**Background**
Fruit growers prune, thin and pick from ladders, and someone must keep moving them. They want a battery-driven work platform that follows the tree row by itself while two people work from it. A small farm-machinery builder will make 25 a year. It saws, cuts, folds, machines and welds steel and sheet, and can buy castings, forgings, mouldings, gears, coatings and electronics from the usual suppliers.

**Goals**
- Set the standing surface anywhere from 0.9 m or lower to 1.2 m or higher.
- Widen the standing surface to at least 2.0 m, each side separately, with something to lean on at its edge.
- Carry 250 kg of people and tools wherever they stand on it, and 250 kg of goods lower down.
- Follow the row unattended, with the workers able to stop it from their places and from the ground.
- Drive at 1.25 m/s or more between rows, and climb 15% fully laden.
- Work an 8-hour day on one charge from the growers' 48 V chargers.
- Let the workers down when the power fails.

**Constraints**
- At most 1.8 m wide with the standing surface drawn in, 4.0 m long, and 2.4 m high, because of hail nets.
- Turn on the headland within a radius of 3.6 m over the outermost point, without tearing the grass.
- At most 1,000 kg empty. It travels between farms strapped to a trailer.
- Rows lie on side slopes of up to 5 degrees. It must stand safely there with both workers at one edge.
- Mud, spray, rain and wet grass; stored outdoors for ten years.
- Growers repair it themselves with hand tools and parts from a bearing dealer.
- Parts and materials are to cost no more than 22,000 euros a machine. There is no money for tooling that 25 machines a year cannot repay.

# The design

**What the orchard asks**

1. **Load cases.** I plan on 900 kg empty, so 1,400 kg laden. I assume a third on the front, 4.6 kN, and 9.2 kN behind. A 15% climb with 8% rolling drag needs 13.7 kN x 0.228 = 3.1 kN. The hardest lifting case is 250 kg on the far corner of a widened deck.

**Turning on a narrow headland**

2. **One steered wheel in front, driven wheels behind.** On a 2.8 m wheelbase, a four-wheeler with 40 degrees of lock has its outer front wheel on a radius of 2.8 / sin 40 = 4.4 m, too much. Skid steering tears grass. A single wheel turning 80 degrees each way brings the outermost nose corner round at 3.19 m.

3. **Two rear motors.** A driven front wheel would need 3.1 / 4.6 = 0.67 of grip, which wet grass does not give. The rear wheels need 0.34. At full lock the turning centre lies 2,800 / tan 80 = 494 mm from the middle, under one side's inner tyre, so each side needs its own speed. Twin tyres spread the load and put the outer contact at 705 mm.
   - Needed: 3.1 kN x 0.255 m / 2 = 400 N·m a side.
   - Given: 10.5 N·m x 18 x 3 x 0.9 = 510 N·m at 55 rpm, or 1.47 m/s. The reserve is for soft ground.
   - The 20 N·m brakes hold 2 x 20 x 54 / 0.255 = 8.5 kN, against 2.0 kN of slope pull.

4. **Steering drive.** Turning on the spot needs about 0.7 x 4.6 kN x 0.105 m = 340 N·m. A 400 W motor, 200:1 worm and 3:1 gears give 1.27 x 600 x 0.5 = 380 N·m, and I rate them at 350, a 3% margin on assumed grip and load; the maker must confirm the 600 N·m peak for a whole turn. The worm locks itself, so no brake is needed. Switches answer at 81.5 degrees; welded blocks meet at 90.

5. **One spindle, three places.** The steering head and both rear wheels share housing, bearings, seals, gear and nut. That makes 75 sets a year instead of 25 and 50, and one spares kit. The rear axle and its inner wheel flange are one turned piece, because the overhung wheels bend it at every turn. With 4.6 kN between the twins, 145 mm from the bearing shoulder, the 50 mm seat sees 667 N·m / 12.3 cm³ = 54 MPa before the notch; with the outer twin alone carrying, 96 MPa. Fatigue at the 1 mm fillet has still to be worked out.

**Lifting people who stand at the edge**

6. **Four posts and one central actuator.** Only 121 mm remains between chassis floor and lowered deck. A scissor with 1.5 m arms folded to 80 mm would need 5 kN / tan 3° = 95 kN sideways. A screw at each post would need four synchronised drives.
   - The guide strips stand 145 mm apart. The corner load, 1.35 m out, presses them with 2 x 2.45 x 1.35 / 0.145 = 46 kN.
   - At a friction of 0.2 that is 9.1 kN. With 5 kN of deck and people the actuator pushes 14 kN, its rating; its peak is 18 kN.
   - At 60 mm/s and 85% efficiency it draws about 990 W of 1,200 W.
   - It hangs in a gimbal and ends in a ball eye, so the posts alone take bending.

7. **Posts.** They are pipe 42.4 x 6 in S355. An estimated 1,060 N·m at a foot gives 193 MPa; a 3.2 mm wall would see 295 MPa. A 10 mm plate ties the front pair just above the raised guides.

**Widening the deck without blocking the row**

8. **Sliding side decks.** Hinged wings offer only two widths. Slides hold every 50 mm up to 500 mm a side. With 250 kg over one 40 x 60 x 3 slide, its slotted section at the sleeve's mouth sees 1.36 kN·m / 6.4 cm³, about 210 MPa. One slide guides; the other floats 3 mm each way, so welding error does not jam them. Telescopic rails are drawn out separately, by hand.

**Making 25 a year within the cost aim**

9. **Processes**
   - Chassis, deck and rails: stock tube, sawn and jig-drilled, with laser-cut plate, MAG welded and hot-dip galvanised. Castings would need patterns that 25 machines do not repay. Closed tubes need vent holes.
   - Spindles and hubs: turned, with bearing seats ground. Gears: hobbed and hardened. Gear cases: milled from plate.
   - Covers: 1.5 to 2 mm stainless sheet, laser cut, folded and TIG welded.
   - Floors: 4 mm aluminium, with punched drains and embossed tread where people stand to work.
   - Guide bushes: sintered PA12, without a mould.

10. **Bought parts.** These are wheels, bearings, seals, geared motors, actuator, inverters, sensors, latches and plungers. Four 12 V, 105 Ah AGM batteries give 5.0 kWh; they are heavier than lithium but cheaper, and their 116 kg weighs on the mass limit.

**Keeping wires and people out of trouble**

11. **Cables.** Power and signal leads run in sleeved holes through the cross tubes. No wire turns with the fork. One slack loop from the mast follows the deck. The console stays on the mast, so its cable does not move.

12. **Stopping.** Buttons on console, hood and deck open two separate loops. These cut drive torque and the main contactor, and the brakes fall in. A trip edge behind the mast's lower plate stops and lowers the deck if it meets a boot.

**Order of assembly**
1. Weld and galvanise chassis and neck; fit cable sleeves.
2. Fit rear spindles, gears, motors and wheels.
3. Fit steering head, fork and front wheel.
4. Lay floors; fit actuator, batteries, rear posts and electrics box.
5. Lower the deck on to the rod, stand the mast, close the guides round the posts. Tighten feet with the deck down and guides with it up.
6. Slide in side decks; fit floor and rails.
7. Fit console, the mast's lowering knob and cables, connect the battery, then close the hood.

**Service.** Two collars clamped under the rear guides prop the raised deck. The batteries lift out through a screwed hatch.

**Check against the brief**
- Standing height: met with the side decks up to 200 mm out, 0.785 to 1.325 m, or to 1.25 m with the higher rails below; their own floors lie 50 mm lower. Missed when wider: the controller then holds the centre floor below about 1.05 m. That limit can go once the wider track below proves steady.
- Standing width: met, 2.20 m over the edge tubes, each side separate. The rails are set by hand to suit.
- Load: to be tested. At the far corner the lift needs its whole 14 kN rating, on an assumed friction of 0.2. Higher rails go on top of that: weigh them, and order the actuator for the sum. The goods ride on the chassis floor, where a 300 mm crate under the deck stops it at about 0.96 m. Would 230 mm crates do, which allow 0.9 m?
- Row following: to be tested. Stopping: met from the ground and at the console; missed for a worker far out on a side deck, who must first step to a button. A shrouded button at the middle of each top rail must join both loops; a pull-wire there would trip whenever someone leans on it. Its cable has to follow the sliding rail, which must be worked out with the higher rails below.
- Speed: met, 1.47 m/s. Climb: the torque suffices, 400 of 510 N·m; a grip of 0.34 on wet grass is to be tested.
- Eight hours: to be tested. Creeping at 0.1 m/s and the electronics take about 250 W, or 2 kWh.
- 48 V charging: not shown. The socket takes 30 A; the buyer must tell us the chargers' plug, current and AGM setting.
- Lowering without power: missed with 250 kg more than 5 x 0.145 / (0.2 x 2 x 2.45) = 0.74 m from the middle, to be tested nearer to it. A knob on the chassis floor frees the actuator's brake for someone on the ground, but is out of reach from the raised deck. So a second one in the mast's upper plate, 0.46 to 1.0 m above the centre floor, frees it too, by its own pull cable. A governor sets the speed. At the far corner, guide friction can exceed the deck's weight, so a label at each knob, not in the model yet, must send everyone else on the deck to the middle. With one worker at the knob, about 0.7 m ahead of the middle, friction takes 0.2 x 2 x 1.23 x 0.7 / 0.145 = 2.4 kN of the 5 kN that brings them down. Test it with both standing there too: friction then takes 0.2 x 2 x 2.45 x 0.7 / 0.145 = 4.7 kN. The guides must grow: at the far corner, strips 0.2 x 2 x 2.45 x 1.35 / 5 = 0.26 m apart only just balance the weight. As the deck sinks, the tails of the rails' arms pass the hand on that knob, only 0.10 m apart; the higher rails below must leave more room there.
- Size: met as drawn, 1.60 m wide, 3.59 m long, 2.17 m high. The wider track below brings 1.80 m, with nothing to spare: measure it over the loaded tyres. The higher rails reach 2.35 m with the deck up.
- Turning radius: met, 3.19 m. Wear on the grass: to be tested.
- Mass: to be weighed. I planned on 900 kg, but the drawn pieces add up to roughly 980, which raises the drive's need to 420 N·m a side and the steering's to 360, above its 350 rating, so the maker's word on its peak decides whether it needs a stronger motor. Higher rails, locks and ballast would pass 1,000 kg, so deck tubes and solid gears must be lightened first. Four loops are there for trailer straps, all toward the rear: the nose needs two more, and their strength must be worked out.
- Side slope of 5 degrees: missed. With the deck up and both workers at an outer front corner, a sideways pull on a branch could lift the uphill wheels near that angle. With a side deck more than 200 mm out, the controller keeps the deck low and the machine creeping, and beyond 3 degrees allows only lowering. It cannot stop someone pulling a side deck out on a raised platform; spring-shut solenoid locks on the slides must, even without power, for a pin can be parked withdrawn. The rear tyres can move out (1.80 - 1.60) / 2 = 0.10 m a side, which bends the axles more; a tipping sum and a tilt test must show whether that and low ballast suffice.
- Ten years outdoors: to be tested; zinc, stainless steel and aluminium serve it. Mud and spray: the row, range and deck sensors are IP67, but motors, actuator, steering limit switches, joystick and key switch must still be ordered to a stated sealing class.
- Repair: met for screws and seals, missed for the tapered bearings: each spacer is faced to its own pair, so a shorter one with shims must replace it. The spindles' bearings and outer seals are standard but would need a press, so each machine comes with a screw puller that also draws new ones in. Missed in part for gears and nylon bushes, which come from the maker; the spares kit that comes with the machine holds a gear, a pinion and a set of bushes.
- Cost: not costed; the parts list must be priced before release. Stock tube, the shared spindle, AGM batteries and the absence of moulds serve it.

Other trade-offs: the rails stand only 0.73 m above the centre floor and have no mid-rail, toe board or gate, so they are no guard to EN 280. That must be settled before sale: rails 1.10 m high, with all three, and a lift that ends at 1.25 m, for 1.25 + 1.10 = 2.35 m clears the nets. The rails must also slide out level: on sloping arms they climb 400 x sin 6.5° = 45 mm, which would leave 5 mm. The rear hangers clear the ground by 128 mm. The fixed console sits lower against a worker as the deck rises.

To the buyer: the model that follows doesn't have the higher, level rails with their mid-rails, toe boards, gate and stop buttons, the lift's end at 1.25 m, the slide locks, the wider track, the longer guides, the shimmed spacers, the nose's strap loops or the ballast yet. Rails, tipping, stopping and lowering must be put right, and lowering tested, before anyone works on it.

design.py (build123d, millimetres) builds the pieces and their assembly, and ends with product, the parts list, where each made piece names the folder of its shop programs. Its other words: bodies: what moves as one, the first standing still; joins: how the copies of a body hold; joints: a tree, each at 0 in the pose drawn; stops: copies that meet at the end of a range; couples: gears, screws, belts and cables; rolls: how it runs on the floor; cables: drawn only; order: each copy with the way it comes from, and how far; show: about six seconds of the product at work; along: threaded on before the wire is fixed; carries: the load of its use; yearly: how many are made in a year; spec: the ratings, loads, sizes and flows of such a product; drives: what moves each axis; tools: tool points with their payload. Part 1 of 5:

FILE: design.py
"""Three-wheeled, battery-driven orchard work platform. The nose points to -y, the machine's left is +x, the steering axis is z."""
import math
from functools import cache

from build123d import *


X, Y, Z = Vector(1, 0, 0), Vector(0, 1, 0), Vector(0, 0, 1)
SIDES = (1, -1)  # left, right
CUT = Mode.SUBTRACT


def sin(degrees):
    return math.sin(math.radians(degrees))


def cos(degrees):
    return math.cos(math.radians(degrees))


def tan(degrees):
    return math.tan(math.radians(degrees))


def grid(xs, ys):
    return [(x, y) for x in xs for y in ys]


def ring(radius, count, first=0):
    return [(radius * cos(first + 360 * k / count), radius * sin(first + 360 * k / count)) for k in range(count)]


# ---------------------------------------------------------------- stock
FRAME_TUBE, SPINE_TUBE, TIE_TUBE, PROP_TUBE = (60, 120, 4), (60, 120, 5), (60, 60, 4), (30, 30, 3)
SLEEVE_TUBE, SLIDE_TUBE, HEADER_TUBE = (60, 80, 3), (40, 60, 3), (120, 40, 3)
JOIST_TUBE, POST_TUBE = (40, 40, 3), (50, 50, 3)
LINK_TUBE, ARM_TUBE, SLIDER_TUBE = (25, 25, 2), (40, 40, 2), (30, 30, 3)
POINTER_TUBE, FINGER_TUBE = (40, 40, 2), (30, 15, 1.5)
MAST_PIPE, POST_PIPE, RAIL_PIPE, RUNG_PIPE, SPACER_PIPE = (42.4, 3.2), (42.4, 6), (26.9, 4), (21.3, 2), (76.1, 8)  # diameter, wall
VENT = 10  # lets the zinc in and out of a closed tube
FLOOR_T, DRAIN, DRAIN_PITCH = 4, 10, 280  # aluminium floors
TREAD, TREAD_PITCH = (40, 6, 2), 70
CLEAR = {3: 3.4, 4: 4.5, 5: 5.5, 6: 6.6, 8: 9, 10: 11, 12: 13.5, 14: 15.5, 16: 17.5}  # ISO 273
HEX = {6: (10, 4, 5.2), 8: (13, 5.3, 6.8), 10: (16, 6.4, 8.4), 12: (18, 7.5, 10.8), 14: (21, 8.8, 12.8), 16: (24, 10, 14.8)}  # flats, head, nut
CLINCH = {4: (5.4, 7.9), 5: (6.4, 8.7)}  # shank, body
WELD_NUT = {10: (17, 8), 12: (19, 10), 16: (24, 13)}  # DIN 929: flats, height
SHOULDER, SHOULDER_PLAY = {12: (18, 9, 10, 16), 16: (24, 11, 12, 18)}, 0.25  # head, its height, thread, its length
STANDOFF_D, STANDOFF_H = 4.2, 10
RIVNUT_D, RIVNUT_L, RIVNUT_THREAD = 9, 12, 7  # M6 rivet nuts give the tubes' thin walls a full thread

# ---------------------------------------------------------------- chassis
HALF_WIDTH, FRAME_TOP, NOSE_Y, NOSE_HALF, TAIL_Y, CORNER_ANGLE = 360, 500, 470, 145, 3085, 38
FRAME_W, FRAME_H = FRAME_TUBE[:2]
FRAME_Z, FRAME_BOTTOM, FLOOR_TOP = FRAME_TOP - FRAME_H / 2, FRAME_TOP - FRAME_H, FRAME_TOP + FLOOR_T
RAIL_X, INNER_HALF = HALF_WIDTH - FRAME_W / 2, HALF_WIDTH - FRAME_W
NOSE_MITRE, RAIL_MITRE = CORNER_ANGLE / 2, (90 - CORNER_ANGLE) / 2
NOSE_END = Vector(NOSE_HALF - FRAME_W / 2 * tan(NOSE_MITRE), NOSE_Y + FRAME_W / 2, FRAME_Z)
CORNER_LENGTH = (RAIL_X - NOSE_END.X) / cos(CORNER_ANGLE)
RAIL_START = NOSE_END.Y + CORNER_LENGTH * sin(CORNER_ANGLE)
CROSS_YS = (780, 1181, 1955, 2230, 2590, TAIL_Y - FRAME_W / 2)
CROSS_SCREW_X, WAY_D, WAY_XS, HIGH_WAY_X, HIGH_WAY_Z = 200, 25, (208, 242, 276), 110, 465  # cable ways
FLOOR_HALF, FLOOR_FRONT, FLOOR_GAP, RAIL_SCREW_X, RAIL_SCREW_YS = 326, 512, (1975, 2205), 315, (720, 1000, 1560)
HATCH_HALF, HATCH_LAP, HATCH_BEARER_X = 280, 15, 255  # the bearers keep a trodden hatch off the battery posts
HATCH_GRIP, HATCH_GRIP_Y = (90, 25), 290  # finger slots
MITRE_VENT_AT, MITRE_VENT_Z = 14, 46  # in a corner tube's outer wall: from its ends, and from its middle
LOOP_D, LOOP_SPAN, LOOP_HEIGHT, LOOP_R = 12, 120, 60, 18
LASH_X, LASH_YS, LASH_PLATE, LASH_GUSSET = 405, (2400, 3050), (150, 50, 8), 60
CHARGE_Y, CHARGE_Z, CHARGE_SPAN = 1570, 458, 126

# ---------------------------------------------------------------- neck and steering head
NECK_ANGLE, NECK_HALF, CHEEK_T, NECK_WEB_T, WEB_INSET = 38, 156, 8, 5, 10
NECK_INNER = NECK_HALF - CHEEK_T
NECK_FOOT = (605, CROSS_YS[0] - FRAME_W / 2)  # where its lower and upper edge meet the floor
HEAD_Z, HEAD_T, HEAD_FRONT, HEAD_REAR, CHEEK_TOP = 816, 12, -118, 218, 940
HEAD_TOP = HEAD_Z + HEAD_T
PROP_X, PROP_Y = 110, 492
STOP_BAR, STOP_LENGTH, STOP_R, STOP_ANGLE = 20, 45, 94, 104  # the stops meet at 90 degrees, and leave their welds room beside the housing
LIMIT_R, LIMIT_ANGLE = 88, 88  # the limit switches answer at 81.5 degrees
LIMIT_REACH = 36  # below the head plate's top: 2 from the fork's stop block, half the switch's range
ENCODER_POST, ENCODER_POST_D, ENCODER_Z = (95, -85), 16, 986
HUB_AT, HUB_SPAN, HUB_PORTS, LEAD_HOLE, LEAD_SLIT = (126, 130), 110, range(-35, 36, 14), (-50, -100), (17, 8)  # sensor junction box


def neck_y(z, edge=0):
    """Where the neck's lower (0) or upper (1) edge is at height z."""
    return NECK_FOOT[edge] - (z - FLOOR_TOP) / tan(NECK_ANGLE)


def neck_z(y, edge=0):
    return FLOOR_TOP + (NECK_FOOT[edge] - y) * tan(NECK_ANGLE)


NECK_UP, NECK_NORMAL = Vector(0, -cos(NECK_ANGLE), sin(NECK_ANGLE)), Vector(0, sin(NECK_ANGLE), cos(NECK_ANGLE))

# ---------------------------------------------------------------- hood, visor, pointer
HOOD_T, HOOD_TOP, HOOD_FLAT, HOOD_HEM = 2, 1020, 90, 865
HOOD_HALF = NECK_HALF + HOOD_T
HOOD_FRONT, HOOD_SEAM, HOOD_KNEE, HOOD_KINK, HOOD_TAIL, HOOD_END = -120, 55, 391, 40, 190, 172
HOOD_SKIRT = ((440, 714), (202, HOOD_HEM))
HOOD_SCREWS = ((-95, 880), (35, 880), (75, 880), (245, 856), (395, 755))
VISOR_X, VISOR_HALF, VISOR_BACK, VISOR_FRONT, VISOR_TOP, VISOR_CHEEK, BRACKET_T = -50, 101, -190, -320, 1006, 42, 3
VISOR_BOLT_Y, VISOR_BOLT_X, ROW_SENSOR_X, ROW_SENSOR_Z, ROW_SENSOR_SPAN = -155, 60, 47, 928, 80
VISOR_LIP, VISOR_SCREW_AT, VISOR_SCREW_X, VISOR_SCREW_ZS = 18, 15, 80, (872, 982)
GROUND_CONTROLS = grid((-42, 42), [100])  # stop button and lift switch on the hood's sloping end, 0.96 m above the ground
POINTER_Z, POINTER_HUB_H, POINTER_TOP, POINTER_REACH = 1025, 36, 1512, 170

# ---------------------------------------------------------------- fork and front wheel
STEER_POSE, STEER_LOCK = -4, 80
FRONT_R, FRONT_WIDTH, FRONT_RIM_W, FRONT_LUGS = 330, 316, 267, 18  # 26 x 12-12 on a 10.5 x 12 rim
BEAD_R, RIM_FLANGE_R, DISC_T = 152.4, 171, 6
FORK_INNER, FORK_HALF, FORK_DEPTH, FORK_T, FORK_BOTTOM, CROWN_Z, CROWN_T = 197, 230, 125, 5, 230, 722, 8
ARCH_HALF, ARCH_FOOT, ARCH_SPRING, ARCH_TOP = 185, 563, 625, 682
STEM_PLATE, STEM_PLATE_T, CROWN_BOLTS = 200, 15, grid((-80, 80), (-80, 80))
CROWN_TOP = CROWN_Z + CROWN_T
AXLE_D, AXLE_SEAT, UNIT_BOLTS, UNIT_FLANGE, UNIT_HEIGHT, GRUB_Z = 60, 55, grid((-65, 65), (-65, 65)), 20, 58, 51  # flange bearing UCF211
UNIT_SIZE, UNIT_FLOAT, LEDGE = 162, 3, (100, 10)  # the inserts slide on the axle to suit the fork's width; a ledge rests on each flange
UNIT_HOLE, UNIT_WASHER = 19, (17, 30, 3)  # a UCF211's plain bolt holes; washers and nuts lie inside the fork
FRONT_HUB_D, FRONT_PILOT, FRONT_STUDS, HUB_T, PILOT_H = 180, 94, ring(70, 5), 15, 10  # 5 x M14 on 140

# ---------------------------------------------------------------- spindle: the same in the steering head and at both rear wheels
# Lengths count along the shaft, from its collar toward the gear.
BEARING_ID, BEARING_OD, BEARING_W, BEARING_SPAN = 50, 80, 20, 120  # tapered roller bearing 32010 X
COLLAR_D, SEAL_W, SEAL_ROOM, SLEEVE_L, SPIGOT_D = 60, 8, 10, 12, 45  # shaft seal 60 x 80 x 8
HOUSING_D, HOUSING_WAIST, FLANGE_D, FLANGE_T, FLANGE_AT, HOUSING_BOLTS = 100, 72, 150, 12, 19, ring(62, 6, 30)
HOUSING_L = BEARING_SPAN + 2 * SEAL_ROOM
MODULE, GEAR_TEETH, PINION_TEETH, BACKLASH = 4, 51, 17, 0.2
CENTRES = MODULE * (GEAR_TEETH + PINION_TEETH) / 2
GEAR_BORE, GEAR_FACE, GEAR_HUB_D, GEAR_L, GEAR_KEY = 45, 32, 70, 42, (14, 9, 38)  # two keys DIN 6885 B: 111 MPa at 500 N m, less the nut's friction
PINION_BORE, PINION_L, PINION_KEY = 32, 40, (10, 8, 38)  # key DIN 6885 B: 94 MPa
KEY_DEPTH, GEAR_KEYWAY, PINION_KEYWAY, KEYWAY_R = 5.5, 3.8, 3.3, 0.5
KEY_SEAT = (GEAR_KEY[2] + GEAR_KEY[0], GEAR_KEY[0])  # the shaft's keyway: its length over the round ends, and its width, P9
TIGHT, SLIP, CONE_SPACER_BORE = 0.02, 0.06, 50.5  # TIGHT: the cups' seats N7 and the first cone's m5; SLIP: the seal sleeve's bore
TIGHT_SEAT, SLIP_SEAT = BEARING_W + 2, BEARING_ID - 0.02  # beyond the first cone the shaft is g6, and the nut clamps all that is on it
CONE_SPACER_D, SEAT_FILLET = 56, 1  # the largest that a 32010 X takes inside its cage, and under its cone's corner
GEAR_AT = BEARING_SPAN + SLEEVE_L
NUT_AT, NUT_D, NUT_PITCH, NUT_W = GEAR_AT + GEAR_L, 40, 1.5, 9  # locknut KMK 8
KEY_AT, PINION_AT, SHAFT_END = GEAR_AT + GEAR_KEY[2] / 2 + 1, NUT_AT + 4 - PINION_L, NUT_AT + 12
STEM_Z, STEM_TIP_D = HEAD_Z - FLANGE_AT - FLANGE_T + SEAL_ROOM, 25
GEARBOX_BOLTS, WORM_BOLTS, GEARBOX_SPIGOT = ring(50, 4, 45), ring(47.5, 4, 45), 80

# ---------------------------------------------------------------- rear axle
WHEELBASE, REAR_R, REAR_WIDTH, REAR_RIM_W, REAR_LUGS = 2800, 255, 190, 152, 20
TWIN_XS = (485, 705)  # 1.16 sections apart
HANGER_X, HANGER_T, HANGER_HALF, TIE_Y = 324, 15, 290, 250
AXLE_X = HANGER_X + HANGER_T - FLANGE_AT + HOUSING_L - SEAL_ROOM  # the shaft's collar
REAR_HUB_D, REAR_PILOT, REAR_STUDS, REAR_ACCESS, SPACER_T = 140, 60, ring(50, 4), ring(50, 4, 45), 12  # 4 x M12 on 100
AXLE_FILLET, SPACER_BEVEL = 5, 6.5  # between the axle's collar and its flange; for the welds at the spacer tube's ends
SPACER_L = TWIN_XS[1] - TWIN_XS[0] - DISC_T - SPACER_T - HUB_T
CASE_RS, CASE_WALL, CASE_DEPTH, CASE_FLOOR, DOWEL_DEPTH = (122, 73), 13, 74, 10, 12
CASE_BOLTS = [((CASE_RS[0] - CASE_WALL / 2) * cos(a), (CASE_RS[0] - CASE_WALL / 2) * sin(a)) for a in (70, 125, 180, 235, 290)]
CASE_BOLTS += [(89, s * 89.4) for s in SIDES]  # on the flanks, beside the pinion
CASE_DOWELS = [((CASE_RS[0] - CASE_WALL / 2) * cos(a), (CASE_RS[0] - CASE_WALL / 2) * sin(a)) for a in (152, 263)]
DOWEL_SLOT, DOWEL_LINE = (6.6, 6.05), (Vector(CASE_DOWELS[1]) - Vector(CASE_DOWELS[0])).normalized()  # the second dowel only clocks the case
CASE_REBATE = (116, 8)  # from this height, so deep: room for the fillet between hanger and rail
STEM_COLLAR, AXLE_COLLAR = STEM_Z - CROWN_TOP - STEM_PLATE_T, TWIN_XS[0] - DISC_T / 2 - HUB_T - AXLE_X  # lengths

# ---------------------------------------------------------------- guide posts, mast, lift
DECK_Y, GUIDE_X, GUIDE_Y = 2035, 260, 945  # the deck's middle, and the posts from there
MAST_Y, MAST_TOP, CROSSBAR_HALF, REAR_POST_TOP = DECK_Y - GUIDE_Y, 1963, 395, 1370
# A post is welded through its foot from both sides. Laden off centre and braking it takes 1060 N m: 193 MPa in the pipe, 150 in the upper fillet alone
FOOT, FOOT_BOLTS, BEARER_T, FOOT_RECESS = (100, 90, 15), grid((-28, 28), (-30, 30)), 15, 4
POST_Z, FOOT_HOLE = FLOOR_TOP + FOOT_RECESS, 12  # wide holes: the feet are tightened with the deck down, which lines them up
SERVICE_COLLAR, COLLAR_PARKED = (63, 15), 530  # clamped under the rear guides, they prop the raised deck
MAST_PLATE_T, LOW_PLATE, HIGH_PLATE = 5, (1326, 1406), (1708, 1848)
LOW_PLATE_T = 10  # it ties the posts just over the raised guides, and takes most of their moment
FINGER_RELIEF = 36  # the low plate's corners stay a finger's width from the rising guides
TRIP_EDGE, TRIP_DROP = (380, 15, 35), 12  # behind the low plate and below its edge: a boot on the deck's rim meets it first
STAY_X, STAY_AT = -300, (170, 168)  # a wire from the crossbar to the console's side
TIE_ZS, TIE_ANGLE, TIE_REACH = (1425, 1640), 35, 30
HIGH_SENSOR, LOW_SENSOR, SENSOR_SPAN = (200, 1780), (135, 995), 90
HIGH_RELEASE = (0, 1780)  # the mast's lowering knob faces the workers, between the tails of the rails' arms
LIFT_RANGE, JACK_BOLT_X, JACK_ROD_D, JACK_STAGE_D, JACK_PIN_Z = (-290, 250), 90, 35, 44, 1000
JACK_BEARER, JACK_FLANGE_T, JACK_COLLAR = (50, 20), 12, (39, 55)
JACK_D, GIMBAL, GIMBAL_Z, GIMBAL_PIN = 68, (74, 94, 24), 484, 16  # the actuator hangs in a gimbal and ends in a ball eye, so it only pushes
ROD_EYE, ROD_HOLE = (34, 14, 20), 38  # diameter, width, the ball's width
SPINE_BOSS, SPINE_BOSS_BORE = (30, 10.25, 35), 16.5  # diameter, from and to
JACK_BOTTOM, JACK_FLOOR, JACK_TOP, JACK_MOTOR_Y, JACK_PLUG_Z, JACK_RELEASE_Z = 215, 227, 575, 108, 400, 458  # below the floor
RELEASE_PITCH = 12  # between the two pull cables at the actuator's brake

# ---------------------------------------------------------------- standing deck, from its middle
DECK_HALF, DECK_TOP, BEAM_BOTTOM, BEAM_T = 540, 1071, 915, 5
GUIDE_BACK, GUIDE_IN, GUIDE_T, GUIDE_HALF, GUIDE_L = 30, 28, 5, 60, DECK_TOP - BEAM_BOTTOM  # from a post's axis to the beam, and to its sleeve's walls
GUIDE_BOLTS, GUIDE_HOLE = grid((-49, 49), (-60, 58)), 14  # wide holes: the sleeves are tightened with the deck up, to the mast's own spacing
BEAM_Y = GUIDE_Y - GUIDE_BACK
HEADER_Y = BEAM_Y - BEAM_T - HEADER_TUBE[0] / 2
BAY_HALF = HEADER_Y - HEADER_TUBE[0] / 2
SLIDE_Z = DECK_TOP - HEADER_TUBE[1] - SLEEVE_TUBE[1] / 2
LANES = (HEADER_Y + SLEEVE_TUBE[0] / 2, -HEADER_Y + SLEEVE_TUBE[0] / 2)  # a side deck's two slides pass those of the other
JOIST_XS, DECK_SCREW_YS, DECK_LIP = (260, 505), (-700, 0, 700), (22, 20)
SOCKET_X, SOCKET_Z, SOCKET_SCREW_Z = 460, (918, 1092), 1005
GUIDE_Z, GUIDE_BUSH_RIM, PEG_AT = BEAM_BOTTOM + GUIDE_L / 2, 4, 45
PLAY, SHOE_PLAY, SIDE_PLAY = 0.5, 0.8, 0.75  # a side: room for the tubes' tolerance and zinc
FLOAT_PLAY = 3  # a side deck's outer slide guides it; the inner one floats, and takes up the welded spacing
CRUSH_RIB, SEAM_GROOVE = (1.5, 0.8), (10, 1.2)  # a plug stands in its tube on ribs that shave to fit, and clears the seam in a side wall
STRIP, STRIP_AT, STRIP_PROUD = (15, 2.5), 72.5, 1.2  # resin-bonded fabric with PTFE, which beds grit and runs on zinc
PAD, PAD_PROUD = (24, 30, 2.5), 1  # of the same strip, where a side deck's weight bears
SLIDE_L, SLIDE_TRAVEL, SIDE_OUT, INDEX_X, INDEX_PITCH, INDEX_PULL, SLIDE_STOP_X = 1050, 500, (100, 200), 345, 50, 14, 450
SLIDE_BUSH_L, SLIDE_BUSH_RIM, SHOE_L, SLIDE_SLOT, INDEX_HOLE = 60, 20, 30, (SLIDE_TRAVEL + 10, 10 + 2 * FLOAT_PLAY), 12
OUT_SWITCH_X, OUT_SWITCH_D = -265, 18  # it loses sight of a slide that is more than 200 out
DECK_HUB_AT, STATION_AT = (-100, 933), (-375, 995)  # on an end beam: junction box behind the front one, stop station on the rear one
EDGE_X = DECK_HALF + SLIDE_BUSH_RIM  # the inner face of a side deck's edge tube, pushed in
SIDE_INNER, SIDE_HALF, RIB_SCREW_XS, SIDE_TREAD_X = 60, BAY_HALF - 5, (145, 495), 320
RIB_YS = [k * (SIDE_HALF - JOIST_TUBE[0] / 2) / 3 for k in (-3, -1, 1, 3)]
EDGE_ENDS = (LANES[1] - SLIDE_TUBE[0] / 2 - 4, LANES[0] + SLIDE_TUBE[0] / 2 + 4)
SIDE_TOP = SLIDE_Z + SLIDE_TUBE[1] / 2
# A rung passes the chassis's tail with 125 to spare
LADDER_X, LADDER_Z, LADDER_OUT, LADDER_R, LADDER_ANGLE, LADDER_L, RUNG_ATS = 170, 1000, 135, 55, 77, 480, (68, 368)
LADDER_PAD = (50, SLEEVE_TUBE[1], 10)  # spreads a stile's load to the sleeve behind the beam

# ---------------------------------------------------------------- guard rails
POST_X, POST_TOP, POST_HOLES, RAIL_FOOT = 180, 1690, (1605, 1650), (110, 100, 6)  # the foot spreads a post's load to the header's side walls
PIVOT_Z, PIVOT_HOLE, PIVOT_BOSS, LUG_T, LUG_ENDS = 1702, 12.5, (20, 45), 5, (1662, 1720)  # a boss floats 2.5 each way between its lugs
ARM_RISE = (ARM_TUBE[1] + PIVOT_BOSS[0]) / 2  # from the pivot to the arm's axis: the slider passes over it
OUTRIGGER_Z, OUTRIGGER_END, STUB_X, STUB_TOP, CAP_T, LINK_Z = 1400, 480, 425, 1658, 20, 1632
BRACE_Z, BRACE_ANGLE = 1135, 48
ARM_ANGLE, ARM_ENDS, ARM_PIN_AT, ARM_STOP_AT, SLIDER_ENDS, TOP_RAIL_AT = 6.5, (-125, 470), 350, 390, (-80, 595), 575
ARM_BUSH, SLIDER_SHOE = (30, 3), (20, 16)  # plug and rim; plug and head
REST_EYE, REST_L = (25, 12, 14), 80  # eye bolt DIN 444 M12: diameter, bore, width
REST_LUG, REST_PIN_DROP = (24, 10), 11  # carries the plunger that holds an arm down on its eye bolt
REST_DROP = REST_EYE[0] / 2 - PIVOT_BOSS[0] / 2  # the eye's middle below the pivot, across the arm
REST_AT = (STUB_X - POST_X - REST_DROP * sin(ARM_ANGLE)) / cos(ARM_ANGLE)
RAIL_RANGE, RAIL_OUT, LOCK_PULL, LOCK_HOLE = (-25, 375), (-25, 25), 8, 10.5  # right out, the rail stands 20 beyond the side deck
RAIL_SLOT = (RAIL_RANGE[1] - RAIL_RANGE[0] + 10, 12)
POST_FACE = POST_X + POST_TUBE[0] / 2

# ---------------------------------------------------------------- console: X across, Y up its underside, Z toward the operator
CONSOLE_AT, CONSOLE_TILT, CONSOLE_HALF, CONSOLE_L, CONSOLE_H, CONSOLE_NOSE, CONSOLE_T = (0, 755, 1868), 36, 220, 260, 160, (20, 80), 2
DESK_START, DESK_ANGLE, LID_LAP, LID_SCREW_X, LID_SCREW_Z = 195, 33, 28, 150, 143
CONSOLE_BOLTS, CONSOLE_ARM_T, GLAND_AT = ((25, 95), (25, 132)), 5, (40, 70)
CONSOLE_DRAINS, CONSOLE_VENTS = grid((-200, 200), [13]), ((-185, 212), (-185, 196), (-180, 180))  # the drains lie near its lowest edge
CHEEK_LAP, CHEEK_GAP, CHEEK_SCREWS, ARM_SPACER = 17, 0.2, grid((110, 240), [151]), (8.4, 21, 4)  # the desk laps over the sides and sheds the rain
DESK_HALF = CONSOLE_HALF + CHEEK_GAP
SHELF_AT, SHELF = (935, 2005), (110, 120, 22)
CONSOLE = Plane(CONSOLE_AT, -X, (0, cos(CONSOLE_TILT), sin(CONSOLE_TILT))).location
DESK_TOP = CONSOLE_H + CONSOLE_T + (DESK_START + CONSOLE_T) * tan(DESK_ANGLE)
DESK = Plane((0, (DESK_START - CONSOLE_T) / 2, (CONSOLE_H + CONSOLE_T + DESK_TOP) / 2), X, (0, sin(DESK_ANGLE), cos(DESK_ANGLE))).location
STOP_AT, KEY_AT_DESK, JOYSTICK_AT, SELECTOR_AT, DISPLAY_SPAN, PANEL_HOLE = (160, 65), (160, -40), (-155, 65), (-155, -40), 110, 22.3
CONSOLE_BOARD, CONSOLE_BOARD_Y, CONTROL_BOARD, BOARD_T, BOARD_INSET = (140, 90), 140, (200, 100), 1.6, 5

# ---------------------------------------------------------------- electrics box and battery
BOX_HALF, BOX_FRONT, BOX_REAR, BOX_HEM, BOX_TOP, COVER_T, TRAY_T, TRAY_TOP = 260, 760, 970, 530, 775, 1.5, 2, 560
COVER_PLAY = 2  # round the tray, for folding and welding
BOX_Y, TRAY_HALF, TRAY_DEEP = (BOX_FRONT + BOX_REAR) / 2, BOX_HALF - COVER_T - COVER_PLAY, (BOX_REAR - BOX_FRONT) / 2 - COVER_T - COVER_PLAY
GRIP_Z, GRIP_SPAN, LATCH_ZS, KEEPER_Z, KEEPER_L = 730, 120, (580, 625), 518, 11
BOX_SEAL, BOX_SEAL_SQUEEZE, TRAY_RIM, RIM_T, LAND_T = (10, 6), 2, 8, 4, 3  # the latches squeeze a foam strip between the cover's land and the tray's rim
# The drives lose 320 W on a laden climb: 100 m3/h of air warms by 10 K, and the heat sink by 36 K more
HEAT_SINK, HEAT_SINK_AT, SINK_BASE, SINK_FINS = (250, 150, 32), (-115, 683), 10, 25
FAN_XS, FAN_Z, FAN_SIZE, FAN_DEPTHS, FAN_HOLE, FAN_SCREWS = (-70, 130), 690, 130, (48, 24), 116, grid((-52.5, 52.5), (-52.5, 52.5))  # in, out
FILTER_GASKET, FILTER_GROOVE, FAN_TERMINAL = (121, 3, 3), 2, (-44, 20, -8)  # the gasket's bore, width and height; its groove's depth
PANEL_Y, PANEL_T, PANEL_HALF, PANEL_SCREW_Y = 922, 3, 246, 947
ENTRY_AT, ENTRY_SIZE, ENTRY_SPAN, ENTRY_PITCH, ENTRY_WAYS = (0, 842), (490, 50, 8), 472, 20, 22
ENTRY_HOLES = {-210: 13, -190: 21, -170: 7, -110: 9, -70: 21, -50: 7, -30: 13, 90: 8, 110: 9, 130: 10, 150: 8, 170: 6, 190: 5, 210: 15}  # x, diameter
CONSOLE_WAY, RANGE_WAY, NECK_WAY_Y, FLOOR_WAY_D = (-150, 1005), (225, 1005), sum(NECK_FOOT) / 2, 32
FLOOR_WAYS = (CONSOLE_WAY, RANGE_WAY, (-HIGH_WAY_X, NECK_WAY_Y), (HIGH_WAY_X, NECK_WAY_Y))
RELEASE_AT, ISOLATOR_AT, ISOLATOR_D, ISOLATOR_SPAN = (10, 1005), (110, 1005), 44, 64  # in the floor behind the box: lowering knob, battery isolator
BOARD_AT, PLUG_H = (135, 708), 10
# Each board's plugs, from its middle
CONTROL_PLUGS = {**{name: (22 * k - 77, -32) for k, name in enumerate(("bus", "coil", "hood", "head", "console", "deck", "range", "edge"))},
                 **{name: (88, 17 * k - 14) for k, name in enumerate(("supply", "tilt", "fan"))}}
CONSOLE_PLUGS = {name: (22 * k - 55, -28) for k, name in enumerate(("joystick", "lift", "trunk", "display", "key", "stop"))}
# On the panel: width, height and depth; each copy's x and z; the height of its row of terminals, and their names
MODULES = {"inverter": ((120, 150, 50), [(-180, 683), (-50, 683)], -63, ("motor", "bus", "encoder", "minus", "plus")),
           "driver": ((115, 66, 50), [(-180, 562), (-50, 562)], 21, ("motor", "bus", "minus", "plus")),
           "converter": ((110, 56, 35), [(80, 618)], -16, ("minus", "plus", "out")), "tilt": ((70, 40, 22), [(205, 633)], -8, ("bus",)),
           "branch": ((100, 36, 40), [(192, 590)], -6, ("lift", "steer", "in")),
           "fuse": ((105, 34, 50), [(190, 549)], -5, ("load", "tap", "battery")), "contactor": ((95, 56, 50), [(75, 560)], -16, ("out", "coil", "in"))}
EAR, EAR_T, STUD_H = 7, 5, 8
BATTERY, BATTERY_Z, DIVIDER, BATTERY_TRAY_T, TRAY_DEPTH = (175, 353, 190), 290, 20, 3, 140  # size L5, EN 50342
BATTERY_Y, BATTERY_BAY = (CROSS_YS[1] + CROSS_YS[2]) / 2, CROSS_YS[2] - CROSS_YS[1] - FRAME_W
BATTERY_AT = ((BATTERY[0] + DIVIDER) / 2 + 0.25, BATTERY[1] / 2 + 0.25)
BATTERY_HALF, CLAMP_L, CLAMP_SPAN, CLAMP_T, DIVIDER_SCREWS = BATTERY[0] + DIVIDER / 2 + 1, 520, 360, 5, grid([0], (-230, 230))
TERMINAL, POST_CLAMP = (62, 152), 15  # a post from its battery's middle; half the width of its clamp


# ================================================================ features that many pieces share
def outline(points, radius=0):
    """A polygon's face, with all its corners rounded."""
    with BuildSketch(mode=Mode.PRIVATE) as sketch:
        add(Face(Wire.make_polygon(points)))
        if radius:
            fillet(sketch.vertices(), radius)
    return sketch.sketch


def rod(d, places, way, length, mode=Mode.ADD):
    with Locations(*[Plane(place, z_dir=way) for place in places]):
        Cylinder(d / 2, length, align=(Align.CENTER, Align.CENTER, Align.MIN), mode=mode)


def drill(d, places, way, depth):
    rod(d, places, way, depth, CUT)


def block(xs, ys, zs, radius=0, mode=Mode.ADD):
    """A box between limits, with its upright edges rounded."""
    face = outline([(xs[0], ys[0]), (xs[1], ys[0]), (xs[1], ys[1]), (xs[0], ys[1])], radius)
    extrude(Pos(0, 0, zs[0]) * face, zs[1] - zs[0], Z, mode=mode)


def turn(profile, mode=Mode.ADD):
    """A body of revolution about z, from its (radius, z) corners."""
    revolve(Face(Wire.make_polygon([(r, 0, z) for r, z in profile])), Axis.Z, mode=mode)


def centre_hole(z):
    """The last corners of a shaft that is turned against a centre."""
    return [(4 * tan(30), z), (0, z - 4)]


def hexagon(flats, z0, z1):
    extrude(Face(Wire.make_polygon([(x, y, z0) for x, y in ring(flats / 2 / cos(30), 6)])), z1 - z0, Z)


def tube_face(w, h, wall=None, radius=None):
    with BuildSketch(Plane.YZ, mode=Mode.PRIVATE) as sketch:
        RectangleRounded(w, h, radius or 2 * wall)
        if wall:
            RectangleRounded(w - 2 * wall, h - 2 * wall, wall, mode=CUT)
    return sketch.sketch


def tube(section, x0, x1, start=0, end=0):
    """A sawn length of hollow section along x. A mitre moves the cut by its tangent times y."""
    over = 2 * section[0] if start or end else 0
    extrude(Pos(x0 - over, 0, 0) * tube_face(*section), x1 - x0 + 2 * over, X)
    if over:
        split(bisect_by=Plane((x0, 0, 0), z_dir=(cos(start), -sin(start), 0)), keep=Keep.TOP)
        split(bisect_by=Plane((x1, 0, 0), z_dir=(cos(end), -sin(end), 0)), keep=Keep.BOTTOM)


def pipe(section, x0, x1):
    rod(section[0], [(x0, 0, 0)], X, x1 - x0)
    drill(section[0] - 2 * section[1], [(x0, 0, 0)], X, x1 - x0)


def wall_holes(section, d, xs, way):
    """Holes through the one wall of a tube that faces this way."""
    size = section[1] if len(section) == 3 and way.Z else section[0]
    drill(d, [X * x for x in xs], way, size / 2 + 1)


def cross_holes(d, places, way, size=200):
    drill(d, [Vector(place) - way * size / 2 for place in places], way, size)


def folded(points, t):
    """The section of a sheet folded along these corners of its outside; the metal lies to their left. Inside radius t."""
    points = [Vector(p) for p in points]
    ways = [(b - a).normalized() for a, b in zip(points, points[1:])]
    lefts = [Z.cross(way) for way in ways]
    inner = [p + (a + b) * (t / (1 + a.dot(b))) for p, a, b in zip(points, [lefts[0], *lefts], [*lefts, lefts[-1]])]
    with BuildSketch(mode=Mode.PRIVATE) as sketch:
        add(Face(Wire.make_polygon(points + inner[::-1])))
        for k in range(1, len(points) - 1):
            tight, wide = (inner[k], points[k]) if ways[k - 1].cross(ways[k]).Z > 0 else (points[k], inner[k])
            fillet(sketch.vertices().sort_by_distance(tight)[0], t)
            fillet(sketch.vertices().sort_by_distance(wide)[0], 2 * t)
    return sketch.sketch


def flange(sheet, a, b, angle, t, shape):
    """Folds a flange from the edge a-b of a sheet that lies on that plane, left of the edge; a positive angle folds up.
    shape: its length, or its face. Gives the flange's plane: x runs from b to a, y away from the bend."""
    a, b, up = sheet.from_local_coords(a), sheet.from_local_coords(b), sheet.z_dir
    along = (b - a).normalized()
    hinge = Axis(a + up * (2 * t if angle > 0 else -t), -along if angle > 0 else along)
    revolve(Face(Wire.make_polygon([a, b, b + up * t, a + up * t])), hinge, abs(angle))
    foot = a + along * along.dot(sheet.origin - a)
    swing = Axis((0, 0, 0), hinge.direction)
    leaf = Plane(hinge.position + (foot - hinge.position).rotate(swing, abs(angle)), -along, up.rotate(swing, abs(angle)))
    if isinstance(shape, (int, float)):
        x0, x1 = along.dot(foot - b), along.dot(foot - a)
        shape = outline([(x0, 0), (x1, 0), (x1, shape), (x0, shape)])
    extrude(leaf * shape, t, leaf.z_dir)
    return leaf


def plate(w, h, t, radius=0, holes=()):
    """A flat rectangle about the origin. holes: (diameter, places), ..."""
    block((-w / 2, w / 2), (-h / 2, h / 2), (0, t), radius)
    for d, places in holes:
        drill(d, places, Z, t)


def lobes(big, small):
    """The outline round a gear at the origin and its pinion."""
    lean = math.degrees(math.acos((big - small) / CENTRES))
    a, b = (big * cos(lean), big * sin(lean)), (CENTRES + small * cos(lean), small * sin(lean))
    with BuildSketch(mode=Mode.PRIVATE) as sketch:
        with BuildLine():
            ThreePointArc(a, (-big, 0), (a[0], -a[1]))
            Line((a[0], -a[1]), (b[0], -b[1]))
            ThreePointArc((b[0], -b[1]), (CENTRES + small, 0), b)
            Line(b, a)
        make_face()
    return sketch.sketch


def slot(length, width):
    with BuildSketch(mode=Mode.PRIVATE) as sketch:
        SlotOverall(length, width)
    return sketch.sketch


def tread_bars(x, columns, rows):
    """The middle and slant of each bar of a floor's tread, in a field about x."""
    return [(x + (i - (columns - 1) / 2) * TREAD_PITCH, (j - (rows - 1) / 2) * TREAD_PITCH, 45 if (i + j) % 2 else -45)
            for i in range(columns) for j in range(rows)]


def emboss(bars):
    """Presses the bars up from a floor that lies on z = 0."""
    long, wide, high = TREAD
    bar = Solid.make_loft([Wire.make_rect(long + 2 * high, wide + 2 * high), Wire.make_rect(long, wide, Plane.XY.offset(high))], ruled=True)
    add([Pos(x, y, FLOOR_T) * Rot(0, 0, slant) * bar for x, y, slant in bars])
    add([Pos(x, y, 0) * Rot(0, 0, slant) * bar for x, y, slant in bars], mode=CUT)


def board_holes(size):
    x, y = (s / 2 - BOARD_INSET for s in size)
    return grid((-x, 0, x), (-y, y))


def ears(size):
    """A module's two screws, diagonally opposite on the tall ones."""
    rise = size[1] / 2 - EAR if size[1] > 100 else 0
    return [(s * (size[0] / 2 - EAR), s * rise) for s in SIDES]


# ================================================================ chassis
def side_rail(side):
    tube(FRAME_TUBE, 0, TAIL_Y - RAIL_START, start=side * RAIL_MITRE)
    drill(RIVNUT_D, [(y - RAIL_START, side * (RAIL_X - RAIL_SCREW_X), 0) for y in RAIL_SCREW_YS], Z, FRAME_H)


def make_left_rail():
    with BuildPart() as rail:
        side_rail(1)
        cross_holes(WAY_D, [(CHARGE_Y - RAIL_START, 0, CHARGE_Z - FRAME_Z)], Y)
        drill(RIVNUT_D, [(CHARGE_Y - RAIL_START + s * CHARGE_SPAN / 2, 0, CHARGE_Z - FRAME_Z) for s in SIDES], -Y, FRAME_W)
    return rail.part


def make_right_rail():
    with BuildPart() as rail:
        side_rail(-1)
    return rail.part


def make_corner_tube():
    """Vented at both mitres, above and below."""
    ends = (MITRE_VENT_AT - FRAME_W / 2 * tan(NOSE_MITRE), CORNER_LENGTH + FRAME_W / 2 * tan(RAIL_MITRE) - MITRE_VENT_AT)
    with BuildPart() as corner:
        tube(FRAME_TUBE, 0, CORNER_LENGTH, NOSE_MITRE, -RAIL_MITRE)
        drill(VENT, [(x, 0, s * MITRE_VENT_Z) for x in ends for s in SIDES], -Y, FRAME_W)
    return corner.part


def make_nose_tube():
    with BuildPart() as nose:
        tube(FRAME_TUBE, -NOSE_END.X, NOSE_END.X, NOSE_MITRE, -NOSE_MITRE)
        wall_holes(FRAME_TUBE, 16, (-PROP_X, PROP_X), -Z)
    return nose.part


def make_cross_tube():
    with BuildPart() as cross:
        tube(FRAME_TUBE, -INNER_HALF, INNER_HALF)
        cross_holes(WAY_D, [(s * x, 0, 0) for s in SIDES for x in WAY_XS] + [(s * HIGH_WAY_X, 0, HIGH_WAY_Z - FRAME_Z) for s in SIDES], Y)
        wall_holes(FRAME_TUBE, RIVNUT_D, (-CROSS_SCREW_X, CROSS_SCREW_X), Z)
    return cross.part


def make_post_bearer():
    with BuildPart() as bearer:
        plate(2 * INNER_HALF, FOOT[1], BEARER_T, holes=[(10, [(s * GUIDE_X + x, y) for s in SIDES for x, y in FOOT_BOLTS])])
    return bearer.part


def make_jack_bearer():
    w, t = JACK_BEARER
    with BuildPart() as bearer:
        block((CROSS_YS[2] + FRAME_W / 2 - DECK_Y, CROSS_YS[3] - FRAME_W / 2 - DECK_Y), (-w / 2, w / 2), (-t / 2, t / 2))
        cross_holes(12, [(0, 0, 0)], Z)
    return bearer.part


def make_hanger():
    """Carries a rear spindle under the side rail. The axle is at the origin, the pinion toward +x, and y points up."""
    top, low = FRAME_BOTTOM - REAR_R, -CASE_RS[0] - 5
    with BuildPart() as hanger:
        with BuildSketch() as sketch:
            Polygon((-HANGER_HALF, top), (-HANGER_HALF, -45), (-70, low), (70, low), (HANGER_HALF, -45), (HANGER_HALF, top), align=None)
            fillet(sketch.vertices().filter_by(lambda v: v.Y < 0), 25)
        extrude(amount=HANGER_T)
        drill(HOUSING_D, [(0, 0)], Z, HANGER_T)
        drill(10, HOUSING_BOLTS, Z, HANGER_T)
        drill(6, CASE_BOLTS + CASE_DOWELS, Z, HANGER_T)
        drill(20, [(-TIE_Y, 0), (TIE_Y, 0)], Z, HANGER_T)
    return hanger.part


def make_hatch_bearer():
    half = BATTERY_BAY / 2
    with BuildPart() as bearer:
        tube(PROP_TUBE, -half, half)
        wall_holes(PROP_TUBE, RIVNUT_D, [0], Z)
        wall_holes(PROP_TUBE, VENT, (20 - half, half - 20), -Z)
    return bearer.part


def make_axle_tie():
    with BuildPart() as tie:
        tube(TIE_TUBE, -HANGER_X, HANGER_X)
    return tie.part


def make_battery_tray():
    long = BATTERY_BAY / 2
    with BuildPart() as tray:
        extrude(Plane.YZ * folded([(-long, TRAY_DEPTH), (-long, 0), (long, 0), (long, TRAY_DEPTH)], BATTERY_TRAY_T), BATTERY_HALF, X, both=True)
        drill(20, grid((-90, 90), (-300, 300)), Z, BATTERY_TRAY_T)  # drains
        drill(CLEAR[8], DIVIDER_SCREWS, Z, BATTERY_TRAY_T)
    return tray.part


def make_tray_side():
    with BuildPart() as side:
        plate(BATTERY_BAY, TRAY_DEPTH, BATTERY_TRAY_T, 2 * BATTERY_TRAY_T)
    return side.part


def make_battery_divider():
    with BuildPart() as divider:
        block((-CLAMP_L / 2, CLAMP_L / 2), (-DIVIDER / 2, DIVIDER / 2), (-DIVIDER / 2, DIVIDER / 2))
        cross_holes(8, [(s * CLAMP_SPAN / 2, 0, 0) for s in SIDES] + [(y, x, 0) for x, y in DIVIDER_SCREWS], Z)
    return divider.part


def make_battery_clamp():
    with BuildPart() as clamp:
        plate(60, CLAMP_L, CLAMP_T, 6, [(CLEAR[8], [(0, -CLAMP_SPAN / 2), (0, CLAMP_SPAN / 2)])])
    return clamp.part


def make_lashing_plate():
    with BuildPart() as lashing:
        plate(*LASH_PLATE, 8)
    return lashing.part


def make_lashing_gusset():
    with BuildPart() as gusset:
        with BuildSketch():
            Circle(LASH_GUSSET)
            Rectangle(LASH_GUSSET, LASH_GUSSET, align=Align.MIN, mode=Mode.INTERSECT)
        extrude(amount=LASH_PLATE[2] / 2, both=True)
    return gusset.part


def make_loop():
    """A lashing loop on the chassis, and the handle of a side deck."""
    with BuildPart() as loop:
        with BuildLine(Plane.XZ) as path:
            FilletPolyline((-LOOP_SPAN / 2, 0), (-LOOP_SPAN / 2, LOOP_HEIGHT), (LOOP_SPAN / 2, LOOP_HEIGHT), (LOOP_SPAN / 2, 0), radius=LOOP_R)
        with BuildSketch(Plane((-LOOP_SPAN / 2, 0, 0))):
            Circle(LOOP_D / 2)
        sweep(path=path.line)
    return loop.part


RAIL_SCREWS = grid((RAIL_SCREW_X, -RAIL_SCREW_X), RAIL_SCREW_YS)
HATCH_SCREWS = grid((CROSS_SCREW_X, -CROSS_SCREW_X), CROSS_YS[1:3]) + grid((HATCH_BEARER_X, -HATCH_BEARER_X), [BATTERY_Y])
REAR_SCREWS = grid((CROSS_SCREW_X, -CROSS_SCREW_X), CROSS_YS[3:])
TRAY_SCREWS = grid((CROSS_SCREW_X, -CROSS_SCREW_X), CROSS_YS[:1])
PANEL_SCREWS = grid((CROSS_SCREW_X, 0, -CROSS_SCREW_X), [PANEL_SCREW_Y])
ENTRY_SCREWS = [(ENTRY_AT[0] + s * ENTRY_SPAN / 2, ENTRY_AT[1]) for s in SIDES]
ISOLATOR_SCREWS = [(ISOLATOR_AT[0] + s * ISOLATOR_SPAN / 2, ISOLATOR_AT[1]) for s in SIDES]


def foot_holes(y):
    return [(s * GUIDE_X + dx, y + dy) for s in SIDES for dx, dy in FOOT_BOLTS]


def box_holes(t):
    """The electrics box's screws and its cable opening."""
    drill(CLEAR[6], TRAY_SCREWS + PANEL_SCREWS + ENTRY_SCREWS, Z, t)
    extrude(Pos(*ENTRY_AT) * slot(ENTRY_WAYS * ENTRY_PITCH + 8, 28), t, Z, mode=CUT)


def make_front_floor():
    shoulder = NOSE_HALF + 25
    corner = FLOOR_FRONT + (FLOOR_HALF - shoulder) * tan(CORNER_ANGLE)
    with BuildPart() as floor:
        with BuildSketch():
            add(outline([(-shoulder, FLOOR_FRONT), (shoulder, FLOOR_FRONT), (FLOOR_HALF, corner),
                         (FLOOR_HALF, FLOOR_GAP[0]), (-FLOOR_HALF, FLOOR_GAP[0]), (-FLOOR_HALF, corner)], 6))
            with Locations((0, BATTERY_Y)):
                RectangleRounded(2 * BATTERY_HALF + 8, BATTERY_BAY, 3, mode=CUT)
            with Locations(*[(s * (NECK_HALF - CHEEK_T / 2), FLOOR_FRONT) for s in SIDES]):
                SlotOverall(2 * (NECK_FOOT[1] + 18 - FLOOR_FRONT), CHEEK_T + 12, rotation=90, mode=CUT)
        extrude(amount=FLOOR_T)
        drill(CLEAR[6], RAIL_SCREWS + HATCH_SCREWS + ISOLATOR_SCREWS, Z, FLOOR_T)
        drill(PANEL_HOLE, [RELEASE_AT], Z, FLOOR_T)
        drill(ISOLATOR_D + 1, [ISOLATOR_AT], Z, FLOOR_T)
        drill(CLEAR[10], foot_holes(MAST_Y), Z, FLOOR_T)
        drill(FLOOR_WAY_D, FLOOR_WAYS, Z, FLOOR_T)
        box_holes(FLOOR_T)
    return floor.part


def make_hatch():
    with BuildPart() as hatch:
        block((-HATCH_HALF, HATCH_HALF), (CROSS_YS[1] - HATCH_LAP, CROSS_YS[2] + HATCH_LAP), (0, FLOOR_T), 10)
        drill(CLEAR[6], HATCH_SCREWS, Z, FLOOR_T)
        for s in SIDES:
            extrude(Pos(0, BATTERY_Y + s * HATCH_GRIP_Y) * slot(*HATCH_GRIP), FLOOR_T, Z, mode=CUT)
    return hatch.part


def make_rear_floor():
    with BuildPart() as floor:
        block((-FLOOR_HALF, FLOOR_HALF), (FLOOR_GAP[1], TAIL_Y - 8), (0, FLOOR_T), 6)
        drill(CLEAR[6], REAR_SCREWS, Z, FLOOR_T)
        drill(CLEAR[10], foot_holes(DECK_Y + GUIDE_Y), Z, FLOOR_T)
    return floor.part


# ================================================================ neck and head
def make_neck_cheek():
    with BuildPart() as cheek:
        with BuildSketch(Plane.YZ):
            Polygon((HEAD_FRONT, HEAD_Z - 6), (neck_y(HEAD_Z - 6), HEAD_Z - 6), (NECK_FOOT[0], FLOOR_TOP),
                    (NECK_FOOT[0], FRAME_BOTTOM + 10), (NECK_FOOT[1], FRAME_BOTTOM + 10),
                    (NECK_FOOT[1], FLOOR_TOP), (neck_y(CHEEK_TOP, 1), CHEEK_TOP), (HEAD_FRONT, CHEEK_TOP), align=None)
            with Locations((neck_y(HEAD_Z) - 22, HEAD_Z + 4)):
                Circle(50)
        extrude(amount=CHEEK_T)
        drill(6, [(0, y, z) for y, z in HOOD_SCREWS], X, CHEEK_T)
    return cheek.part


def make_neck_rib():
    """Stiffens the knee of a cheek, from outside."""
    low, wide, start, end = HEAD_Z + 4, 24, 455, 50
    knee = neck_y(low) + 8 / sin(NECK_ANGLE)
    foot = Vector(start, low - (start - knee) * tan(NECK_ANGLE))
    with BuildPart() as rib:
        face = outline([(end, low), (knee, low), foot, foot + Vector(sin(NECK_ANGLE), cos(NECK_ANGLE)) * wide,
                        (knee + wide * tan(NECK_ANGLE / 2), low + wide), (end, low + wide)], 4)
        extrude(Plane.YZ * face, CHEEK_T, X)
    return rib.part


WEB_LENGTHS = (494, 425)  # the neck's bottom and top wall

def make_neck_bottom():
    with BuildPart() as web:
        block((-NECK_INNER, NECK_INNER), (0, WEB_LENGTHS[0]), (0, NECK_WEB_T))
    return web.part


def make_neck_top():
    with BuildPart() as web:
        block((-NECK_INNER, NECK_INNER), (0, WEB_LENGTHS[1]), (0, NECK_WEB_T))
    return web.part


def make_neck_prop():
    length = neck_z(PROP_Y) + WEB_INSET / cos(NECK_ANGLE) - FRAME_TOP
    with BuildPart() as prop:
        tube(PROP_TUBE, 0, length, end=-NECK_ANGLE)
        wall_holes(PROP_TUBE, VENT, (16, length - 30), Y)
    return prop.part


def at_stem(radius, angle):
    """A place on the head plate, by its angle from straight behind the stem."""
    return (radius * sin(angle), radius * cos(angle))


HEAD_BOLTS = [(y, x) for x, y in HOUSING_BOLTS]
VISOR_BOLTS = [(VISOR_X + s * VISOR_BOLT_X, VISOR_BOLT_Y) for s in SIDES]
WORM_SCREWS = [(x, CENTRES + y) for x, y in WORM_BOLTS]
HUB_SCREWS = [(HUB_AT[0], HUB_AT[1] + s * HUB_SPAN / 2) for s in SIDES]


def make_head_plate():
    with BuildPart() as head:
        block((-NECK_INNER, NECK_INNER), (HEAD_FRONT, HEAD_REAR), (0, HEAD_T))
        block((VISOR_X - 85, VISOR_X + 85), (VISOR_BACK - 5, HEAD_FRONT + 20), (0, HEAD_T), 15)
        drill(HOUSING_D, [(0, 0)], Z, HEAD_T)
        drill(10, HEAD_BOLTS, Z, HEAD_T)
        drill(CLEAR[8], WORM_SCREWS, Z, HEAD_T)
        drill(8, VISOR_BOLTS, Z, HEAD_T)
        drill(12, [at_stem(LIMIT_R, s * LIMIT_ANGLE) for s in SIDES], Z, HEAD_T)
        drill(5, HUB_SCREWS, Z, HEAD_T)
        drill(WAY_D, [LEAD_HOLE], Z, HEAD_T)
    return head.part


def make_steering_stop():
    with BuildPart() as stop:
        block((0, STOP_LENGTH), (-STOP_BAR / 2, STOP_BAR / 2), (-STOP_BAR / 2, STOP_BAR / 2))
    return stop.part


def make_encoder_post():
    with BuildPart() as post:
        rod(ENCODER_POST_D, [(0, 0, 0)], X, ENCODER_Z - HEAD_TOP)
        drill(6, [(ENCODER_Z - HEAD_TOP, 0, 0)], -X, 16)
    return post.part


# ================================================================ hood, visor, pointer
SETBACK = 2 * HOOD_T * tan(22.5)  # from a 45 degree corner of the hood to the start of its bend
HOOD_DROP = HOOD_HALF - HOOD_FLAT
BEVEL_L = HOOD_DROP / cos(45) - 2 * SETBACK
SIDE_Z = HOOD_TOP - HOOD_DROP - SETBACK
MITRE = tan(HOOD_KINK / 2)


def hood_shell(top, bevel, side=None, bevel_length=BEVEL_L):
    """The hood's roof with a bevel and a wall on each side. top, bevel: from and to along y; side: the wall's (y, z) corners."""
    roof, half = Plane.XY.offset(-HOOD_T), HOOD_FLAT - SETBACK
    block((-half, half), top, (-HOOD_T, 0))
    for s in SIDES:
        edge = [(s * half, y) for y in top][::s]
        face = outline([(-s * top[0], 0), (-s * top[1], 0), (-s * bevel[1], bevel_length), (-s * bevel[0], bevel_length)])
        leaf = flange(roof, *edge, -45, HOOD_T, face)
        if side:
            edge = [(-s * y, bevel_length) for y in bevel][::s]
            flange(leaf, *edge, -45, HOOD_T, outline([(-s * y, SIDE_Z - z) for y, z in side]))


def hood_screw_holes(places):
    cross_holes(CLEAR[6], [(0, y, z - HOOD_TOP) for y, z in places], X, 4 * HOOD_HALF)


def make_hood_nose():
    ends = (HOOD_FRONT, HOOD_SEAM - 0.5)
    with BuildPart() as hood:
        hood_shell(ends, ends, [(ends[0], SIDE_Z), (ends[1], SIDE_Z), (ends[1], HOOD_HEM), (ends[0], HOOD_HEM)])
        hood_screw_holes(HOOD_SCREWS[:2])
        drill(STEM_TIP_D + 4, [(0, 0, 0)], -Z, HOOD_T)
    return hood.part


def make_hood_face():
    with BuildPart() as face:
        corners = [(HOOD_HALF, HEAD_TOP + 2), (HOOD_HALF, HOOD_TOP - HOOD_DROP), (HOOD_FLAT, HOOD_TOP)]
        extrude(Plane.XZ * outline(corners + [(-x, z) for x, z in corners[::-1]], 2 * HOOD_T), HOOD_T, -Y)
    return face.part


def make_hood_body():
    start, knee, shoulder = HOOD_SEAM + 0.5, HOOD_KNEE - (HOOD_T + 0.6) * MITRE, HOOD_KNEE - (HOOD_DROP + 0.6) * MITRE
    run = HOOD_TAIL - HOOD_DROP * MITRE
    tip = (shoulder + run * cos(HOOD_KINK), SIDE_Z - run * sin(HOOD_KINK))
    with BuildPart() as hood:
        hood_shell((start, knee), (start, shoulder), [(start, SIDE_Z), (shoulder, SIDE_Z), tip, *HOOD_SKIRT, (start, HOOD_HEM)])
        hood_screw_holes(HOOD_SCREWS[2:])
    return hood.part


def make_hood_tail():
    """The sloping end of the roof, from the knee, with the end wall folded down."""
    end, half, wide = HOOD_TAIL - 2 * HOOD_T, HOOD_FLAT - SETBACK - HOOD_T, NECK_HALF - 1
    with BuildPart() as tail:
        hood_shell(((HOOD_T + 0.6) * MITRE, end - 0.5), ((HOOD_DROP + 0.6) * MITRE, end - 0.5), bevel_length=BEVEL_L + 0.6)
        block((-half, half), (end - 1, end), (-HOOD_T, 0))
        corners = [(half, 0), (wide, wide - half), (wide, HOOD_END), (NECK_INNER - 2, HOOD_END), (NECK_INNER - 2, HOOD_END + WEB_INSET)]
        flange(Plane.XY.offset(-HOOD_T), (half, end), (-half, end), -90, HOOD_T, outline(corners + [(-x, y) for x, y in corners[::-1]]))
        drill(PANEL_HOLE, GROUND_CONTROLS, -Z, HOOD_T)
    return tail.part


# The screws that hold the visor, from the middle of its roof's back edge: place and way
VISOR_SCREWS = ([((s * VISOR_SCREW_X, -VISOR_SCREW_AT, HOOD_T), Z) for s in SIDES]
                + [((s * VISOR_HALF, -VISOR_SCREW_AT, z + HOOD_T - VISOR_TOP), s * X) for s in SIDES for z in VISOR_SCREW_ZS])


def make_visor():
    t, half, deep = HOOD_T, VISOR_HALF - 2 * HOOD_T, VISOR_BACK - VISOR_FRONT
    drop = VISOR_TOP - 2 * t - HEAD_TOP - 28
    with BuildPart() as visor:
        block((-half, half), (-deep, 0), (0, t))
        for s in SIDES:
            with BuildSketch(mode=Mode.PRIVATE) as cheek:
                Polygon(*[(s * a, b) for a, b in ((0, 0), (deep, 0), (deep, 10), (VISOR_CHEEK, 20), (VISOR_CHEEK, drop), (0, drop))][::s], align=None)
                fillet(cheek.vertices().sort_by_distance((s * VISOR_CHEEK, 20, 0))[0], 36)
            flange(Plane.XY, *[(s * half, -deep), (s * half, 0)][::s], -90, t, cheek.sketch)
        for place, out in VISOR_SCREWS:
            drill(CLEAR[4], [place], -out, t)
    return visor.part


ROW_SENSOR_SCREWS = grid((ROW_SENSOR_X, -ROW_SENSOR_X), (ROW_SENSOR_Z - ROW_SENSOR_SPAN / 2, ROW_SENSOR_Z + ROW_SENSOR_SPAN / 2))


def make_sensor_bracket():
    """Its foot is folded back, and three lips for the visor forward."""
    t, sheet = BRACKET_T, Plane((0, VISOR_BACK, 0), X, -Y)
    half, low, top = VISOR_HALF - HOOD_T - 2 * t, HEAD_TOP + 2 * t, VISOR_TOP - HOOD_T - 2 * t
    with BuildPart() as bracket:
        extrude(sheet * outline([(-half, low), (half, low), (half, top), (-half, top)]), t, -Y)
        flange(sheet, (-half, low), (half, low), -90, t, HOOD_FRONT - 12 - VISOR_BACK - t)
        flange(sheet, (half - t, top), (t - half, top), 90, t, VISOR_LIP)
        for s in SIDES:
            flange(sheet, *[(s * half, low + 24), (s * half, top - t)][::s], 90, t, VISOR_LIP)
        drill(CLEAR[6], [(x, VISOR_BACK, z) for x, z in ROW_SENSOR_SCREWS], -Y, t)
        drill(CLEAR[8], [(x - VISOR_X, y, HEAD_TOP) for x, y in VISOR_BOLTS], Z, t)
        for place, out in VISOR_SCREWS:
            drill(CLINCH[4][0], [Vector(place) + (0, VISOR_BACK, VISOR_TOP - HOOD_T)], -out, HOOD_T + t)
    return bracket.part


def make_pointer_hub():
    r, bore = POINTER_TUBE[0] / 2 + 2, STEM_TIP_D / 2
    with BuildPart() as hub:
        turn([(bore + 0.5, 0), (r - 1, 0), (r, 1), (r, POINTER_HUB_H), (bore + 1.5, POINTER_HUB_H), (bore, POINTER_HUB_H - 1.5), (bore, 0.5)])
        drill(8, [(0, 0, 14)], X, r + 1)
    return hub.part


def make_pointer_post():
    with BuildPart() as post:
        tube(POINTER_TUBE, 0, POINTER_TOP - POINTER_Z - POINTER_HUB_H)
    return post.part


def make_pointer_finger():
    with BuildPart() as finger:
        tube(FINGER_TUBE, -POINTER_TUBE[0] / 2 - 2, POINTER_REACH)
    return finger.part
